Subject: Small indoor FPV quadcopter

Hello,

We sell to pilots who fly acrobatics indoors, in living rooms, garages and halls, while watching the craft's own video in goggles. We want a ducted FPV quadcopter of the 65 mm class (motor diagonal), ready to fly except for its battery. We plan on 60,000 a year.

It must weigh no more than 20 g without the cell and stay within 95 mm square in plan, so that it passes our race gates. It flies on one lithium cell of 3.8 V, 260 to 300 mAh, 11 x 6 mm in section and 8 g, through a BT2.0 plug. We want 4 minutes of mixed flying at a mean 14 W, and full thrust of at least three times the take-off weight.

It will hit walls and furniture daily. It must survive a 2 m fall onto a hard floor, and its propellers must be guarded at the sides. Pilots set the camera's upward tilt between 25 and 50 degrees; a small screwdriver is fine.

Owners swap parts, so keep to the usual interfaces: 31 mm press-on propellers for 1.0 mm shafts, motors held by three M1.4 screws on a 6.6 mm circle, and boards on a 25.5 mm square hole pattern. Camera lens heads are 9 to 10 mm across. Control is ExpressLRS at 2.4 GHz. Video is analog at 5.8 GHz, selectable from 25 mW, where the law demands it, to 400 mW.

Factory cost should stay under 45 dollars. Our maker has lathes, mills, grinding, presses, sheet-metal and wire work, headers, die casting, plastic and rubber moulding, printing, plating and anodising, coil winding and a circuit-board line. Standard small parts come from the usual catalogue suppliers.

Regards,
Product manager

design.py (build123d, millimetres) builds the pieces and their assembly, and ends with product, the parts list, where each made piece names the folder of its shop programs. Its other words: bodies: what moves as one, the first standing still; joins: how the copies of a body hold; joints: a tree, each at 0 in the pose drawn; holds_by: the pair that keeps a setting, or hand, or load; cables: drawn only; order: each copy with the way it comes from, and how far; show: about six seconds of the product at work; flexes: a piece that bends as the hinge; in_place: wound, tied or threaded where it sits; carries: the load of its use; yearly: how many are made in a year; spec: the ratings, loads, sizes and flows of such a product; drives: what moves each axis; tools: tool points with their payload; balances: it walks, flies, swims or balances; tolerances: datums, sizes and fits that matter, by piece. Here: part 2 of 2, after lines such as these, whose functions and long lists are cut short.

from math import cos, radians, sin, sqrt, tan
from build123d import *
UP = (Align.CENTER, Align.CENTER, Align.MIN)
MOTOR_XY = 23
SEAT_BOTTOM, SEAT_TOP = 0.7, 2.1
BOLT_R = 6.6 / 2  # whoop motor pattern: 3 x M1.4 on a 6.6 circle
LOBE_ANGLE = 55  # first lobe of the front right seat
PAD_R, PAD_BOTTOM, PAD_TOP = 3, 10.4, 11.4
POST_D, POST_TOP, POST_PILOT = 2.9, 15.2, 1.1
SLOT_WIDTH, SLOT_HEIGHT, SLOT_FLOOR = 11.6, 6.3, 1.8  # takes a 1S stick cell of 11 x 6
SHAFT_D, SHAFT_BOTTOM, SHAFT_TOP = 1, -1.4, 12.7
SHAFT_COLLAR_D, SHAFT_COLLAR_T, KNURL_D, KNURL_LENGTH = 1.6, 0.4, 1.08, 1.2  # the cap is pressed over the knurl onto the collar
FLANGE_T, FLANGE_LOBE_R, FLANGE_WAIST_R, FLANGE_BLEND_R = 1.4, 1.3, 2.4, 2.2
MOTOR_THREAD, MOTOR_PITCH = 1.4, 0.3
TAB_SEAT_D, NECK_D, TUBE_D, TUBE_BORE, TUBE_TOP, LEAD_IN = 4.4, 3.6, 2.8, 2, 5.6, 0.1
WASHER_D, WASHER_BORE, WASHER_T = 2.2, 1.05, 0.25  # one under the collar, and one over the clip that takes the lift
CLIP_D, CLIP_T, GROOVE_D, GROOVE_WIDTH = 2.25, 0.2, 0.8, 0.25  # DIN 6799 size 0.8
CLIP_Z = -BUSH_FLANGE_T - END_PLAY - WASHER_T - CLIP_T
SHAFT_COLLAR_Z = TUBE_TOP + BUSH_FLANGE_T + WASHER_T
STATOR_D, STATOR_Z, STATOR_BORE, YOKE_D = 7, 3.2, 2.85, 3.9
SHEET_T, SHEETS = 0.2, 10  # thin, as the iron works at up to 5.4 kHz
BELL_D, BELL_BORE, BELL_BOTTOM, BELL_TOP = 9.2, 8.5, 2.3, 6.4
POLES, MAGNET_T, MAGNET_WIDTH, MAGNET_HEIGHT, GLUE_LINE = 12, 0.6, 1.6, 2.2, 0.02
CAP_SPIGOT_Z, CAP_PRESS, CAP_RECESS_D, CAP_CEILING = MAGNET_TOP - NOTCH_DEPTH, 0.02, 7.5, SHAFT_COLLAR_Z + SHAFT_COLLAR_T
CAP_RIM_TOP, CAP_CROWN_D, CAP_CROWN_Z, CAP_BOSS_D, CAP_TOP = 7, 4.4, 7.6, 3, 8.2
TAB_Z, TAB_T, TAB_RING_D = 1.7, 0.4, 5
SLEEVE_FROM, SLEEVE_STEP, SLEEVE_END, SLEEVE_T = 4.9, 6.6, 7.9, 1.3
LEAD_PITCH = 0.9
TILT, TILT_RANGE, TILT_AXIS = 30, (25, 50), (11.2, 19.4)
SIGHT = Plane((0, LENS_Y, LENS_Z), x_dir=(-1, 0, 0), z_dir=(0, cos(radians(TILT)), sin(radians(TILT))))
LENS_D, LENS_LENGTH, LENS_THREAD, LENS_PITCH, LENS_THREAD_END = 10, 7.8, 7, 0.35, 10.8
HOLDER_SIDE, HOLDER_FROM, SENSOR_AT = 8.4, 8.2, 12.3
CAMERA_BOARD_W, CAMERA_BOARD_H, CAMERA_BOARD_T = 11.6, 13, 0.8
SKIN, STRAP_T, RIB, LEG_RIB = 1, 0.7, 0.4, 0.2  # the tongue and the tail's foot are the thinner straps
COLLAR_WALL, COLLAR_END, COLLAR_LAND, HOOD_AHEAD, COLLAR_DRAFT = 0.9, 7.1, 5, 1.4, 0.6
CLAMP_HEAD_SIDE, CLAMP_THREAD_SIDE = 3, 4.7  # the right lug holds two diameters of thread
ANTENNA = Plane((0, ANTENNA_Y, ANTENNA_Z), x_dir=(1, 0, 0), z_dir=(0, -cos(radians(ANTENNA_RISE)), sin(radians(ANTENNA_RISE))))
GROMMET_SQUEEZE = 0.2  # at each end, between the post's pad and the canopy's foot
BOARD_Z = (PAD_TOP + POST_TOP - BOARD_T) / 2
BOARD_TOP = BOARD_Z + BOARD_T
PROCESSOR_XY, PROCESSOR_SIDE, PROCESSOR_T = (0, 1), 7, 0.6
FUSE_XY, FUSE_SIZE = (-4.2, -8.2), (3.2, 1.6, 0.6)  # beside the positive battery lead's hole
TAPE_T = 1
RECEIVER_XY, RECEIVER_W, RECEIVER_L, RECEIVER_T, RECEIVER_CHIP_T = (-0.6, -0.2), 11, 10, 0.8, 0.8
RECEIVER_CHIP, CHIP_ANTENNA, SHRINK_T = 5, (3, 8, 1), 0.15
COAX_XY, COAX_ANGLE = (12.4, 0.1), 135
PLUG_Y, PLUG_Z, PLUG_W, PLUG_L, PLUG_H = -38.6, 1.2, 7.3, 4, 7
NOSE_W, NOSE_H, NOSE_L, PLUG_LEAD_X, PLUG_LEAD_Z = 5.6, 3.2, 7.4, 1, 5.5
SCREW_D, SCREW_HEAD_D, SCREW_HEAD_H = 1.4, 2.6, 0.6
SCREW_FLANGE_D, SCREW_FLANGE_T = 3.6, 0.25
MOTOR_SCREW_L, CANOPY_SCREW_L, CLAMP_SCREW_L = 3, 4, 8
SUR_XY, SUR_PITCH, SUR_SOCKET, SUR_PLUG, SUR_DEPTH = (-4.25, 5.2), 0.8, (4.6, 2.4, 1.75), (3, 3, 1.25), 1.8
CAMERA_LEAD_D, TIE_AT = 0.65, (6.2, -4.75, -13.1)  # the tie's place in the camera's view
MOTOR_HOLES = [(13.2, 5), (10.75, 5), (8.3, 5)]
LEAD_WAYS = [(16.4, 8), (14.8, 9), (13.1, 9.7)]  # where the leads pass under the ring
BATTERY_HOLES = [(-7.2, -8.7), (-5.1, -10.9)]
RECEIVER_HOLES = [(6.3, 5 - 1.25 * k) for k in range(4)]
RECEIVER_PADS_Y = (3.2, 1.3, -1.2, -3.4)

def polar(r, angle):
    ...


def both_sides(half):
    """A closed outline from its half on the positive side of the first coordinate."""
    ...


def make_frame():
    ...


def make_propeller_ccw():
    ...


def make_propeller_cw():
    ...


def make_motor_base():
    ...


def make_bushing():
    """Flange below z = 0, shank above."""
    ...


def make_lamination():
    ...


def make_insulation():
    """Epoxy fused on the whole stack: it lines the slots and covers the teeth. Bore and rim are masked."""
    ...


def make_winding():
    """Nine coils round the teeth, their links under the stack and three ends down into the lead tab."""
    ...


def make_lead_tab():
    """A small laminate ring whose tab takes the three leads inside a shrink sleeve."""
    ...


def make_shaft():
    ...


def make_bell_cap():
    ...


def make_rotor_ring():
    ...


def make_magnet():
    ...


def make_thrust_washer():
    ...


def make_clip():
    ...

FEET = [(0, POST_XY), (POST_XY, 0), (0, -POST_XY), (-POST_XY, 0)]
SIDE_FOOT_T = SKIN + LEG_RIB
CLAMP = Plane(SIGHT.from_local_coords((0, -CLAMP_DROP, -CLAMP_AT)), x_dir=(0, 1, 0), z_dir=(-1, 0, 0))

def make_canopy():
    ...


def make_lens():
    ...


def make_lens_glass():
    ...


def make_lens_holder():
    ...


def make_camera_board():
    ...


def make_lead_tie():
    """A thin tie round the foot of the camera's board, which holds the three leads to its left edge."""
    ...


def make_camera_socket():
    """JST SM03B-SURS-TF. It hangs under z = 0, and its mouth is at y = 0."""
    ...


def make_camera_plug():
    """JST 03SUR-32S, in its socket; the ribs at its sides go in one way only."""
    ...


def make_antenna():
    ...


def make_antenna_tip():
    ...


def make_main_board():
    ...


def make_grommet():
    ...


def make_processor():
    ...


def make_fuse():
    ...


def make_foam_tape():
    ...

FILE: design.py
def make_receiver():
    with BuildPart() as receiver:
        Box(RECEIVER_CHIP, RECEIVER_CHIP, RECEIVER_CHIP_T, align=UP)  # its processor
        with BuildSketch(Plane.XY.offset(RECEIVER_CHIP_T)):
            RectangleRounded(RECEIVER_W, RECEIVER_L, 0.6)
        extrude(amount=RECEIVER_T)
        with Locations((0, 0, RECEIVER_CHIP_T + RECEIVER_T)):
            with Locations((0.8, -1.6)):
                Box(4, 4, 0.8, align=UP)
            with Locations((0.8, 2.8)):
                Box(2, 1.6, 0.5, align=UP)
    return receiver.part


def make_receiver_sleeve():
    """Clear shrink tube, open at both sides."""
    top = RECEIVER_CHIP_T + RECEIVER_T
    with BuildPart() as sleeve:
        with BuildSketch(Plane.YZ):
            inside = Polygon(*both_sides([(RECEIVER_CHIP / 2, 0), (RECEIVER_L / 2, RECEIVER_CHIP_T), (RECEIVER_L / 2, top), (CHIP_ANTENNA[1] / 2, top + CHIP_ANTENNA[2])]), align=None)
            offset(amount=SHRINK_T)
            add(inside, mode=Mode.SUBTRACT)
        extrude(amount=RECEIVER_W / 2, both=True)
    return sleeve.part


def make_chip_antenna():
    with BuildPart() as antenna:
        Box(*CHIP_ANTENNA, align=UP)
    return antenna.part


def make_coax_socket():
    """U.FL receptacle."""
    with BuildPart() as socket:
        Box(2.6, 2.6, 0.35, align=UP)
        Cylinder(1, 1.25, align=UP)
    return socket.part


def make_coax_plug():
    """U.FL plug; its cable leaves along +x."""
    with BuildPart() as plug:
        with Locations((0, 0, 0.4)):
            Cylinder(1.4, 1.8, align=UP)
        with BuildSketch(Plane.XY.offset(1)):
            Polygon((0, -1.2), (2, -1), (2.2, -0.75), (3.6, -0.75), (3.6, 0.75), (2.2, 0.75), (2, 1), (0, 1.2), align=None)
        extrude(amount=1.2)
        Cylinder(1, 1.25, align=UP, mode=Mode.SUBTRACT)
    return plug.part


def make_battery_plug():
    """BT2.0 plug in a U housing: leads and nose both leave along +y."""
    with BuildPart() as plug:
        Box(PLUG_W, PLUG_L, PLUG_H, align=(Align.CENTER, Align.MIN, Align.MIN))
        fillet(plug.edges(), 0.4)
        with BuildSketch(Plane.XZ.offset(-PLUG_L)):
            with Locations((0, NOSE_H / 2 + 0.6)):
                RectangleRounded(NOSE_W, NOSE_H, 1.1)
                with GridLocations(2 * PLUG_LEAD_X + 0.4, 0, 2, 1):
                    Circle(0.8, mode=Mode.SUBTRACT)
                    Circle(0.5)  # two 1.0 mm pins
        extrude(amount=-NOSE_L)
    return plug.part


def make_screw(length, flange=0):
    """A thin pan head with a cross recess, on a flange if it has one; the shank points to -z."""
    with BuildPart() as screw:
        Cylinder(SCREW_HEAD_D / 2, flange + SCREW_HEAD_H, align=UP)
        fillet(screw.edges().group_by(Axis.Z)[-1], 0.35)
        if flange:
            Cylinder(SCREW_FLANGE_D / 2, flange, align=UP)
        with Locations((0, 0, -length)):
            Cylinder(SCREW_D / 2, length, align=UP)
        with BuildSketch(Plane.XY.offset(flange + 0.15)):
            Rectangle(1.6, 0.4)
            Rectangle(0.4, 1.6)
        extrude(amount=SCREW_HEAD_H, mode=Mode.SUBTRACT)
    return screw.part


# ================================================================ places
# Name, side (x, y), spin seen from above (1: anticlockwise), angle of a blade
ROTORS = [("front right", 1, 1, -1, 65), ("front left", -1, 1, 1, 98), ("rear left", -1, -1, -1, 63), ("rear right", 1, -1, 1, 295)]


def seat(sx, sy):
    """A motor's place: its leads leave inward between two lobes."""
    x, y = polar(1, LOBE_ANGLE)
    return Plane((sx * MOTOR_XY, sy * MOTOR_XY, SEAT_TOP), x_dir=(-sx * x, -sy * y, 0), z_dir=(0, 0, 1)).location


SEATS = [seat(sx, sy) for _, sx, sy, _, _ in ROTORS]
HUBS = [Pos(sx * MOTOR_XY, sy * MOTOR_XY, SEAT_TOP + CAP_TOP) * Rot(Z=angle) for _, sx, sy, _, angle in ROTORS]
CAMERA_AT = SIGHT.location
RECEIVER_AT = Pos(*RECEIVER_XY, BOARD_TOP + PROCESSOR_T + TAPE_T + SHRINK_T)
SUR_AT = Pos(*SUR_XY, BOARD_Z)
COAX_AT = Pos(*COAX_XY, BOARD_TOP) * Rot(Z=COAX_ANGLE)
PLUG_AT = Pos(0, PLUG_Y, PLUG_Z)

if __name__ == "__main__":
    base, bushing, lead_tab = make_motor_base(), make_bushing(), make_lead_tab()
    lamination, insulation, winding = make_lamination(), make_insulation(), make_winding()
    shaft, cap, ring, magnet, washer, clip = make_shaft(), make_bell_cap(), make_rotor_ring(), make_magnet(), make_thrust_washer(), make_clip()
    cw, ccw, grommet = make_propeller_cw(), make_propeller_ccw(), make_grommet()
    motor_screw, canopy_screw = make_screw(MOTOR_SCREW_L), make_screw(CANOPY_SCREW_L, SCREW_FLANGE_T)
    assembly = Compound(children=[
        Location() * make_frame(),  # Frame-1
        Location() * make_canopy(),  # Canopy-1
        *[s * base for s in SEATS],  # Motor base
        *[s * at * bushing for s in SEATS for at in (Location(), Pos(Z=TUBE_TOP) * Rot(X=180))],  # Bushing
        *[s * Pos(Z=STATOR_Z + k * SHEET_T) * lamination for s in SEATS for k in range(SHEETS)],  # Stator lamination
        *[s * insulation for s in SEATS],  # Stator insulation
        *[s * winding for s in SEATS],  # Stator winding
        *[s * lead_tab for s in SEATS],  # Lead tab
        *[s * shaft for s in SEATS],  # Motor shaft
        *[s * cap for s in SEATS],  # Bell cap
        *[s * ring for s in SEATS],  # Rotor ring
        *[s * Rot(Z=360 / POLES * k) * magnet for s in SEATS for k in range(POLES)],  # Magnet
        *[s * Pos(Z=z) * washer for s in SEATS for z in (CLIP_Z + CLIP_T, SHAFT_COLLAR_Z - WASHER_T)],  # Thrust washer
        *[s * Pos(Z=CLIP_Z) * clip for s in SEATS],  # Shaft clip
        *[s * Rot(Z=60 + 120 * k) * Pos(BOLT_R, 0, SEAT_BOTTOM - SEAT_TOP) * Rot(X=180) * motor_screw for s in SEATS for k in range(3)],  # Motor screw
        *[hub * cw for hub in HUBS[0::2]],  # Propeller CW
        *[hub * ccw for hub in HUBS[1::2]],  # Propeller CCW
        Pos(Z=BOARD_Z) * make_main_board(),  # Main board-1
        *[Pos(x, y, PAD_TOP - GROMMET_SQUEEZE) * grommet for x, y in FEET[1:]],  # Grommet
        Pos(*PROCESSOR_XY, BOARD_TOP) * make_processor(),  # Flight processor-1
        Pos(*FUSE_XY, BOARD_TOP) * make_fuse(),  # Fuse-1
        Pos(*PROCESSOR_XY, BOARD_TOP + PROCESSOR_T) * make_foam_tape(),  # Foam tape-1
        RECEIVER_AT * make_receiver(),  # Receiver-1
        RECEIVER_AT * Pos(-3.9, 0, RECEIVER_CHIP_T + RECEIVER_T) * make_chip_antenna(),  # Receiver antenna-1
        RECEIVER_AT * make_receiver_sleeve(),  # Receiver sleeve-1
        Pos(*COAX_XY, BOARD_TOP) * make_coax_socket(),  # Coax socket-1
        COAX_AT * make_coax_plug(),  # Coax plug-1
        ANTENNA.location * make_antenna(),  # Video antenna-1
        ANTENNA.location * make_antenna_tip(),  # Antenna tip-1
        CAMERA_AT * make_lens(),  # Lens-1
        CAMERA_AT * make_lens_glass(),  # Lens glass-1
        CAMERA_AT * make_lens_holder(),  # Lens holder-1
        CAMERA_AT * make_camera_board(),  # Camera board-1
        CAMERA_AT * make_lead_tie(),  # Lead tie-1
        SUR_AT * make_camera_socket(),  # Camera socket-1
        SUR_AT * make_camera_plug(),  # Camera plug-1
        CLAMP.offset(CLAMP_HEAD_SIDE).location * make_screw(CLAMP_SCREW_L),  # Clamp screw-1
        *[Pos(x, y, POST_TOP + (SIDE_FOOT_T if x else STRAP_T)) * canopy_screw for x, y in FEET],  # Canopy screw
        PLUG_AT * make_battery_plug(),  # Battery plug-1
    ])


def made(folder, material, finish, **more):
    return {"folder": folder, "material": material, "finish": finish, **more}


def bought(name, material, finish, grams, **more):
    return {"bought": name, "material": material, "finish": finish, "grams": grams, **more}


def thread(male, d, pitch, z0, z1, x=0, y=0):
    return {"male": male, "d": d, "pitch": pitch, "from": [x, y, z0], "to": [x, y, z1]}


def fit(d, z, size):
    return {"at": [0, 0, z], "d": d, "size": size}


def level(r, z, place):
    return {"at": [r, 0, z], "place": place}


def of_motor(piece, motor, each=1):
    """The copies of a piece in motor 0 to 3."""
    return [f"{piece}-{motor * each + k + 1}" for k in range(each)]


def propeller(motor):
    return f"Propeller {'CCW' if motor % 2 else 'CW'}-{motor // 2 + 1}"


def motor_joins(m):
    base, tab, coat, winding, shaft, cap, ring, clip = (f"{piece}-{m + 1}" for piece in (
        "Motor base", "Lead tab", "Stator insulation", "Stator winding", "Motor shaft", "Bell cap", "Rotor ring", "Shaft clip"))
    sheets = of_motor("Stator lamination", m, SHEETS)
    return [*([bushing, base, "press"] for bushing in of_motor("Bushing", m, 2)),
            *([lower, upper, "press"] for lower, upper in zip(sheets, sheets[1:])), *([sheet, base, "glue"] for sheet in sheets),
            [coat, sheets[0], "glue"], [winding, coat, "tie"], [tab, base, "glue"], [winding, tab, "solder"],
            [shaft, cap, "press"], [cap, ring, "press"], *([magnet, seat, "glue"] for magnet in of_motor("Magnet", m, POLES) for seat in (ring, cap)),
            [clip, shaft, "clamp"], [propeller(m), shaft, "press"]]


def put(copies, way, travel):
    return {"put": [copies] if isinstance(copies, str) else copies, "from": list(way), "travel": travel}


ABOVE, BELOW = (0, 0, 1), (0, 0, -1)


def motor_steps(m):
    n = m + 1
    lower_bushing, upper_bushing = of_motor("Bushing", m, 2)
    lower_washer, upper_washer = of_motor("Thrust washer", m, 2)
    sheets = of_motor("Stator lamination", m, SHEETS)
    return [
        # The die stacks and locks the sheets; the stack is coated as one, and then wound
        {"group": f"stator {n}", "steps": [
            {"put": sheets[:1]}, *(put(sheet, ABOVE, 3) for sheet in sheets[1:]),
            {"put": [f"Stator insulation-{n}"], "in_place": "poured"}, {"put": [f"Stator winding-{n}"], "in_place": "wound"}]},
        # Once the glue has set, the bell is spun on a balancing stand and trimmed with a dab of resin
        {"group": f"bell {n}", "steps": [
            {"put": [f"Bell cap-{n}"]}, put(f"Motor shaft-{n}", BELOW, 12), put(f"Rotor ring-{n}", BELOW, 10),
            *(put(of_motor("Magnet", m, POLES)[pole::2], BELOW, 10) for pole in (0, 1))]},
        {"group": f"motor {n}", "steps": [
            {"put": [f"Motor base-{n}"]}, put(lower_bushing, BELOW, 4), put(upper_bushing, ABOVE, 4), put(f"Lead tab-{n}", ABOVE, 8), put(f"@stator {n}", ABOVE, 8),
            put(upper_washer, ABOVE, 3), put(f"@bell {n}", ABOVE, 12), put(lower_washer, BELOW, 3), put(f"Shaft clip-{n}", -Plane(SEATS[m]).x_dir, 7)]},
        put(f"@motor {n}", ABOVE, 20), put(of_motor("Motor screw", m, 3), BELOW, 6)]


BLACK, WHITE, RED, YELLOW, BLUE = "#1c1c1c", "#ececec", "#d0342c", "#e8cf2a", "#3f62d6"


def cable(d, colour, *points):
    """Points are (place, direction), on the frame unless a body is named first."""
    return {"d": d, "finish": f"{colour} rubber", "through": [[p[0] if len(p) == 3 else "frame", list(p[-2]), list(p[-1])] for p in points]}


def motor_leads(m):
    _, sx, sy, _, _ = ROTORS[m]
    at = Plane(SEATS[m])
    for k, ((x, y), (way_x, way_y)) in enumerate(zip(MOTOR_HOLES, LEAD_WAYS)):
        start = at.from_local_coords((SLEEVE_END, sx * sy * (1 - k) * LEAD_PITCH, TAB_Z + TAB_T / 2))
        yield cable(0.75, BLACK, (start, at.x_dir), ((sx * way_x, sy * way_y, 6.3), (-0.2 * sx, -0.8 * sy, 0.55)),
                    ((sx * (way_x - 1.5), sy * (way_y - 3.3), 9.6), (-0.6 * sx, -0.5 * sy, 0.6)), ((sx * x, sy * y, BOARD_Z), ABOVE))


def camera_leads():
    """From the back of its board down the left side to the tie, and in a loop round the main board's front edge into the plug."""
    def on_camera(place, way):
        return "camera", SIGHT.from_local_coords(place), SIGHT.from_local_coords(way) - SIGHT.origin

    tie_x, tie_height, tie_depth = TIE_AT
    for k, colour in zip((1, 0, -1), (RED, BLACK, YELLOW)):
        x, z = SUR_XY[0] - k * SUR_PITCH, BOARD_Z - SUR_SOCKET[2] / 2
        yield cable(CAMERA_LEAD_D, colour, on_camera((2.6, 1 + 0.9 * k, -SENSOR_AT - CAMERA_BOARD_T - 1.1), (0.7, 0.3, -0.65)),
                    on_camera((tie_x - 0.2, 0.4, -15.6 + 0.7 * k), (0.35, -0.85, 0.35)),
                    on_camera((tie_x, tie_height, tie_depth + k * (CAMERA_LEAD_D + 0.03)), (0, -1, 0)),
                    ((x, 8.9 + 0.3 * k, z + 2.3), BELOW), ((x, SUR_XY[1] + SUR_PLUG[1] - SUR_DEPTH, z), (0, -1, 0)))


def receiver_leads():
    """Out of the sleeve to the right, and in a loop forward to their holes."""
    z = RECEIVER_AT.position.Z + RECEIVER_CHIP_T + RECEIVER_T + 0.3
    for colour, pad_y, (x, y) in zip((BLACK, RED, YELLOW, BLUE), RECEIVER_PADS_Y, RECEIVER_HOLES):
        yield cable(0.6, colour, ((RECEIVER_XY[0] + RECEIVER_W / 2 - 1, pad_y, z), (1, 0, 0)), ((x + 0.7, pad_y + 1.2, z - 1.1), (0.1, 0.7, -0.7)), ((x, y, BOARD_TOP), (-0.2, 0.3, -1)))


def lead_into_plug(side):
    return (side * PLUG_LEAD_X, PLUG_Y + PLUG_L, PLUG_Z + PLUG_LEAD_Z), (0, -1, 0)


SPINS = {f"{name} rotor": spin for name, _, _, spin, _ in ROTORS}
CAMERA = ["Lens-1", "Lens glass-1", "Lens holder-1", "Camera board-1", "Lead tie-1"]
TAPPING_PITCH = 0.45

product = {
    "name": "FPV whoop quadcopter, 65 mm",
    "yearly": 60000,
    "balances": True,
    "pieces": {
        "Frame": made("frame", "PP", "#7cc8ee plastic"),
        "Canopy": made("canopy", "PP", "clear", flexible=True),
        "Motor base": made("motor_base", "aluminium 6061-T6", "#1f6fa8 anodised", threads=[thread(False, MOTOR_THREAD, MOTOR_PITCH, 0, FLANGE_T, *polar(BOLT_R, 60 + 120 * k)) for k in range(3)]),
        "Stator lamination": made("stator_lamination", "electrical steel M270-35A", "steel"),  # rolled to 0.2, this steel is sold as NO20
        "Motor shaft": made("motor_shaft", "stainless steel 420", "stainless steel"),
        "Bell cap": made("bell_cap", "aluminium 6061-T6", "#46606e anodised"),
        "Rotor ring": made("rotor_ring", "mild steel S235", "nickel"),
        "Grommet": made("grommet", "silicone", "black rubber"),
        "Main board": made("main_board", "FR4", "black"),
        "Propeller CW": bought("Gemfan 1219S propeller, 31 mm, 3 blades, 1 mm bore, clockwise", "PC", "clear", 0.18),
        "Propeller CCW": bought("Gemfan 1219S propeller, 31 mm, 3 blades, 1 mm bore, anticlockwise", "PC", "clear", 0.18),
        "Bushing": bought("oil-impregnated sintered bronze flanged bush 1 x 2 x 1.75, flange 2.6", "sintered bronze", "brass", 0.03),
        "Stator insulation": bought("epoxy coating resin for stators, class F", "epoxy resin", "#3c6b55 plastic", 0.01),
        "Stator winding": bought("enamelled copper wire 0.15, 9 coils of 10 turns in delta for a 0702 brushless motor, 23000 rpm/V, 4.35 V 3.5 A", "copper", "copper", 0.22),
        "Lead tab": bought("motor lead tab with shrink sleeve", "FR4", "black plastic", 0.04),
        "Magnet": bought("N52H arc magnet 0.6 x 1.6 x 2.2", "neodymium", "steel", 0.016),
        "Thrust washer": bought("graphite-filled polyamide thrust washer 1.05 x 2.2 x 0.25", "PA6", "black plastic", 0.001),
        "Shaft clip": bought("E-clip 0.8 for a 1 mm shaft", "spring steel", "steel", 0.003),
        "Motor screw": bought("M1.4 x 3 thin pan head screw, cross recess, thread lock", "steel", "blackened steel", 0.05, threads=[thread(True, MOTOR_THREAD, MOTOR_PITCH, 0, -MOTOR_SCREW_L)]),
        "Canopy screw": bought("1.4 x 4 self-tapping washer head screw, cross recess", "steel", "chrome", 0.075, threads=[thread(True, SCREW_D, -TAPPING_PITCH, 0, -CANOPY_SCREW_L)]),
        "Clamp screw": bought("1.4 x 8 self-tapping pan head screw, cross recess", "steel", "chrome", 0.095, threads=[thread(True, SCREW_D, -TAPPING_PITCH, 0, -CLAMP_SCREW_L)]),
        "Flight processor": bought("STM32G473CEU6, UFQFPN48", "epoxy", "black plastic", 0.1),
        "Fuse": bought("chip fuse 1206, 15 A, fast", "ceramic", "white plastic", 0.01),
        "Foam tape": bought("double-sided foam tape 7 x 7 x 1", "foam", "black rubber", 0.02),
        "Receiver": bought("ExpressLRS 2.4 GHz receiver module in its shrink sleeve, 5 V 50 mA", "FR4", "#2c2c22 plastic", 0.38),
        "Receiver sleeve": bought("ExpressLRS 2.4 GHz receiver module in its shrink sleeve, 5 V 50 mA", "PVC", "clear", 0.05),
        "Receiver antenna": bought("2.4 GHz ceramic chip antenna 3 x 8", "ceramic", "#c8372d plastic", 0.08),
        "Coax socket": bought("U.FL socket, 50 ohm", "brass", "brass", 0.02),
        "Coax plug": bought("U.FL plug, 50 ohm", "brass", "gold", 0.05),
        "Video antenna": bought("5.8 GHz sleeve dipole in shrink tube", "rubber", "black rubber", 0.55),
        "Antenna tip": bought("5.8 GHz sleeve dipole in shrink tube", "copper", "steel", 0.02),
        "Lens": bought("2.1 mm camera lens, M7, 160 degrees", "ABS", "black plastic", 0.68, threads=[thread(True, LENS_THREAD, LENS_PITCH, -LENS_LENGTH, -LENS_THREAD_END)]),
        "Lens glass": bought("2.1 mm camera lens, M7, 160 degrees", "glass", "#3a3f4d plastic", 0.04),
        "Lens holder": bought("FPV camera module, 1/3 inch CMOS, 3 to 5.5 V 0.5 W", "ABS", "black plastic", 0.15, threads=[thread(False, LENS_THREAD, LENS_PITCH, -HOLDER_FROM, -SENSOR_AT + 0.8)]),
        "Camera board": bought("FPV camera module, 1/3 inch CMOS, 3 to 5.5 V 0.5 W", "FR4", "#34361f plastic", 0.45),
        "Lead tie": bought("twist tie, wire in a plastic band 0.6 wide", "PVC", "black plastic", 0.005),
        "Camera socket": bought("JST SUR socket SM03B-SURS-TF, 3 poles, 0.5 A", "PA6", "#e9e2cf plastic", 0.03),
        "Camera plug": bought("JST SUR plug 03SUR-32S, 3 poles, 0.5 A", "PA6", "white plastic", 0.02),
        "Battery plug": bought("BT2.0 battery plug, 2 poles, 9 A lasting, 15 A peak", "PA6", "white plastic", 0.5),
    },
    "bodies": {
        "frame": ["Frame-1"],
        **{name: [f"Motor shaft-{m + 1}", f"Bell cap-{m + 1}", f"Rotor ring-{m + 1}", f"Shaft clip-{m + 1}", f"Thrust washer-{2 * m + 1}", *of_motor("Magnet", m, POLES), propeller(m)] for m, name in enumerate(SPINS)},
        "camera": CAMERA,
    },
    "joins": [
        *(join for m in range(4) for join in motor_joins(m)),
        ["Flight processor-1", "Main board-1", "solder"], ["Fuse-1", "Main board-1", "solder"], ["Coax socket-1", "Main board-1", "solder"],
        ["Coax plug-1", "Coax socket-1", "press"],  # a U.FL plug snaps into a groove of its socket
        ["Camera socket-1", "Main board-1", "solder"], ["Camera plug-1", "Camera socket-1", "press"], ["Lead tie-1", "Camera board-1", "tie"],
        ["Foam tape-1", "Flight processor-1", "glue"], ["Receiver sleeve-1", "Foam tape-1", "glue"], ["Receiver antenna-1", "Receiver-1", "solder"],
        ["Lens-1", "Canopy-1", "clamp"], ["Lens glass-1", "Lens-1", "glue"], ["Video antenna-1", "Canopy-1", "press"],
        ["Lens-1", "Lens holder-1", "glue"],  # thread lock keeps the focus, and the sensor upright
        ["Antenna tip-1", "Video antenna-1", "crimp"],  # the tip is the core of the coax, and the sleeve is shrunk round it
    ],
    "joints": [
        *({"name": name, "type": "hinge", "on": "frame", "moves": name, "at": list(at.position), "axis": ABOVE} for name, at in zip(SPINS, SEATS)),
        {"name": "camera tilt", "type": "hinge", "on": "frame", "moves": "camera", "at": [0, *TILT_AXIS], "axis": [1, 0, 0],
         "range": [end - TILT for end in TILT_RANGE], "flexes": "Canopy-1", "holds_by": ["Canopy-1", "Canopy screw-3"]},
    ],
    # 23000 rpm/V and 0.3 ohm; 0.415 mN m/A, less 0.03 to 0.06 mN m for the iron. A propeller takes 3 A at 50,000 rpm, and lifts about 25 g.
    # The processor reads the cell and holds full throttle to a mean 3.4 V: 3.5 A at 54,000 rpm. 1.5 A may last
    "drives": [{"joint": name, "by": [f"Stator winding-{m + 1}", f"Rotor ring-{m + 1}"], "rated": 0.00059, "peak": 0.0014, "speed": 324000} for m, name in enumerate(SPINS)],
    # Its only load is its own cell, which is sold apart
    "tools": [{"on": "Frame-1", "at": [0, 0, SLOT_FLOOR + SLOT_HEIGHT / 2], "payload_kg": 0.008}],
    # Rails
    #   VBAT  3.0 to 4.35 V, 15 A peak: cell, BT2.0 plug, blue (+) and white (-) 22 AWG leads, J1, 15 A fuse, shunt.
    #         The motors take 14 A at most and the converter 1 A; board and shunt bear the 20 A of four motors on a full cell without the limit.
    #         Full throttle lasts seconds, until the processor eases it to 4 A from the cell, and a hover takes about 2.1 A; the open board is cooled by the air that the rotors draw over it
    #   +5V   0.6 A: step-up converter on VBAT, which limits its own current; its inrush diode is fused; feeds camera, receiver and the video amplifier
    #   +3V3  0.3 A twice: regulators on +5V; one for the processor, sensor, memory and overlay, one for the video transmitter
    # Loads
    #   four motors, 3.5 A peak each: a controller and three complementary transistor pairs on VBAT, three black leads from J11 to J14
    #   rotor position: back-EMF through the same leads; no encoder, no brake but the bridge
    #   camera, 0.1 A: red, black and yellow (video) leads with a keyed plug in J2; receiver, 0.05 A: black, red and two serial leads from J3
    #   video antenna, 25 to 400 mW: coax from the U.FL socket J4
    # Stop: disarming or loss of the radio link turns the bridges off; pulling the plug isolates the craft
    # There is no main switch: the plug is keyed, and the processor reads the cell's volts and amps and warns the pilot
    "cables": [
        *(lead for m in range(4) for lead in motor_leads(m)),
        cable(1.5, BLUE, ((*BATTERY_HOLES[0], BOARD_Z), (-0.6, 0, -0.8)), ((-9, -11.2, 9.3), (0.2, -0.9, -0.35)), ((-4.6, -19.5, 8.8), (0.38, -0.92, 0)), lead_into_plug(-1)),
        cable(1.5, WHITE, ((*BATTERY_HOLES[1], BOARD_Z), (0.25, -0.15, -0.95)), ((-3.4, -16, 9.1), (0.25, -0.95, -0.05)), ((-0.6, -24.5, 8.6), (0.28, -0.94, -0.18)), lead_into_plug(1)),
        *camera_leads(),
        *receiver_leads(),
        cable(1, BLACK, (ANTENNA.origin, -ANTENNA.z_dir), ((3.2, -0.2, 23), (0.55, 0.3, -0.75)), ((7, 3.6, 19), (0.45, 0.4, -0.8)),
              ((COAX_AT * Pos(3.6, 0, 1.6)).position, -Plane(COAX_AT).x_dir)),
    ],
    "order": [
        {"put": ["Frame-1"]},
        *(step for m in range(4) for step in motor_steps(m)),
        {"group": "receiver", "steps": [  # it comes with its antenna and its sleeve on
            {"put": ["Receiver-1"]}, put("Receiver antenna-1", ABOVE, 5), put("Receiver sleeve-1", (1, 0, 0), 15)]},
        # The leads of the receiver and the battery are soldered in while the board lies on the bench
        {"group": "board", "steps": [
            {"put": ["Main board-1"]}, put("Camera socket-1", BELOW, 5), put(["Flight processor-1", "Fuse-1", "Coax socket-1"], ABOVE, 5),
            put([f"Grommet-{k}" for k in (1, 2, 3)], ABOVE, 5), put("Foam tape-1", ABOVE, 5), put("@receiver", ABOVE, 5)]},
        # The motors' leads go up through their holes as the board comes down, and are soldered from above; the controllers set each rotor's sense
        put("@board", ABOVE, 10),
        put("Battery plug-1", (0, -1, 0), 15),
        {"group": "camera", "steps": [  # it comes focused and locked, with its leads and their plug
            {"put": CAMERA[2:4]}, put(CAMERA[:2], SIGHT.z_dir, 15), {"put": ["Lead tie-1"], "in_place": "tied"}]},
        {"group": "canopy", "steps": [
            {"put": ["Canopy-1"]}, {"put": ["@camera"], "path": [list(-SIGHT.z_dir * (COLLAR_END + 0.5)), [25, 0, 0]]}, put("Clamp screw-1", CLAMP.z_dir, 20)]},
        put("@canopy", ABOVE, 15),
        {"put": ["Canopy screw-1"], "path": [[0, 0, CANOPY_SCREW_L + 0.5], [0, 10, 0]]},  # it is fed in under the lens, which the driver passes
        put([f"Canopy screw-{k}" for k in (2, 3, 4)], ABOVE, 30),
        {"put": ["Camera plug-1"], "path": [[0, SUR_DEPTH + 0.2, 0], [2.2, 3.2, 0], [0, 0, -15]]},  # from below, through the empty cradle
        put(["Video antenna-1", "Antenna tip-1"], ANTENNA.z_dir, 10),  # its coax and plug go through the hole first
        put("Coax plug-1", ABOVE, 5),
        put([propeller(m) for m in range(4)], ABOVE, 8),
    ],
    "show": [
        {"move": {"camera tilt": 10}, "seconds": 0.8},
        {"move": {"camera tilt": 0, **{name: 360 * spin for name, spin in SPINS.items()}}, "seconds": 1},
        {"move": {name: 2160 * spin for name, spin in SPINS.items()}, "seconds": 2, "steady": True},
        {"move": {name: (3960 if spin > 0 else 3240) * spin for name, spin in SPINS.items()}, "seconds": 1.5, "steady": True},
        {"move": {name: (4320 if spin > 0 else 3600) * spin for name, spin in SPINS.items()}, "seconds": 0.8},
    ],
    "carries": [{"on": ["Frame-1"], "newtons": 0.4}],  # the cell, in a climb at full throttle
    # The motor's press fits: 0.01 at most at the bushings, 0.002 to 0.02 at the ring, 0.025 or more at the knurl. The lengths that set its end play add up to 0.19 either way
    "tolerances": {
        "Motor base": {"datums": [[BOLT_R / 2, 0, 0]], "features": [fit(TUBE_BORE, STATOR_Z, "H6"), level((TUBE_BORE + TUBE_D) / 4, TUBE_TOP, 0.03)]},
        "Motor shaft": {"datums": [[(SHAFT_D + SHAFT_COLLAR_D) / 4, 0, SHAFT_COLLAR_Z]], "features": [
            fit(SHAFT_D, STATOR_Z, "h5"), fit(SHAFT_D, CAP_TOP + 1, "h5"), fit(KNURL_D, CAP_CEILING + KNURL_LENGTH / 2, [-0.03, 0.03]),
            level((SHAFT_D + GROOVE_D) / 4, CLIP_Z, 0.06)]},
        "Bell cap": {"features": [fit(BELL_BORE + CAP_PRESS, BELL_TOP - 0.5, "h6"), fit(SHAFT_D, CAP_CEILING + KNURL_LENGTH / 2, "H9")]},
        "Rotor ring": {"features": [fit(BELL_BORE, BELL_TOP - 0.5, "H6")]},
    },
    "spec": {"grams": 17.3, "size": [82, 82, None], "volts": 3.8, "watts": 14, "run_hours": 0.067},
}
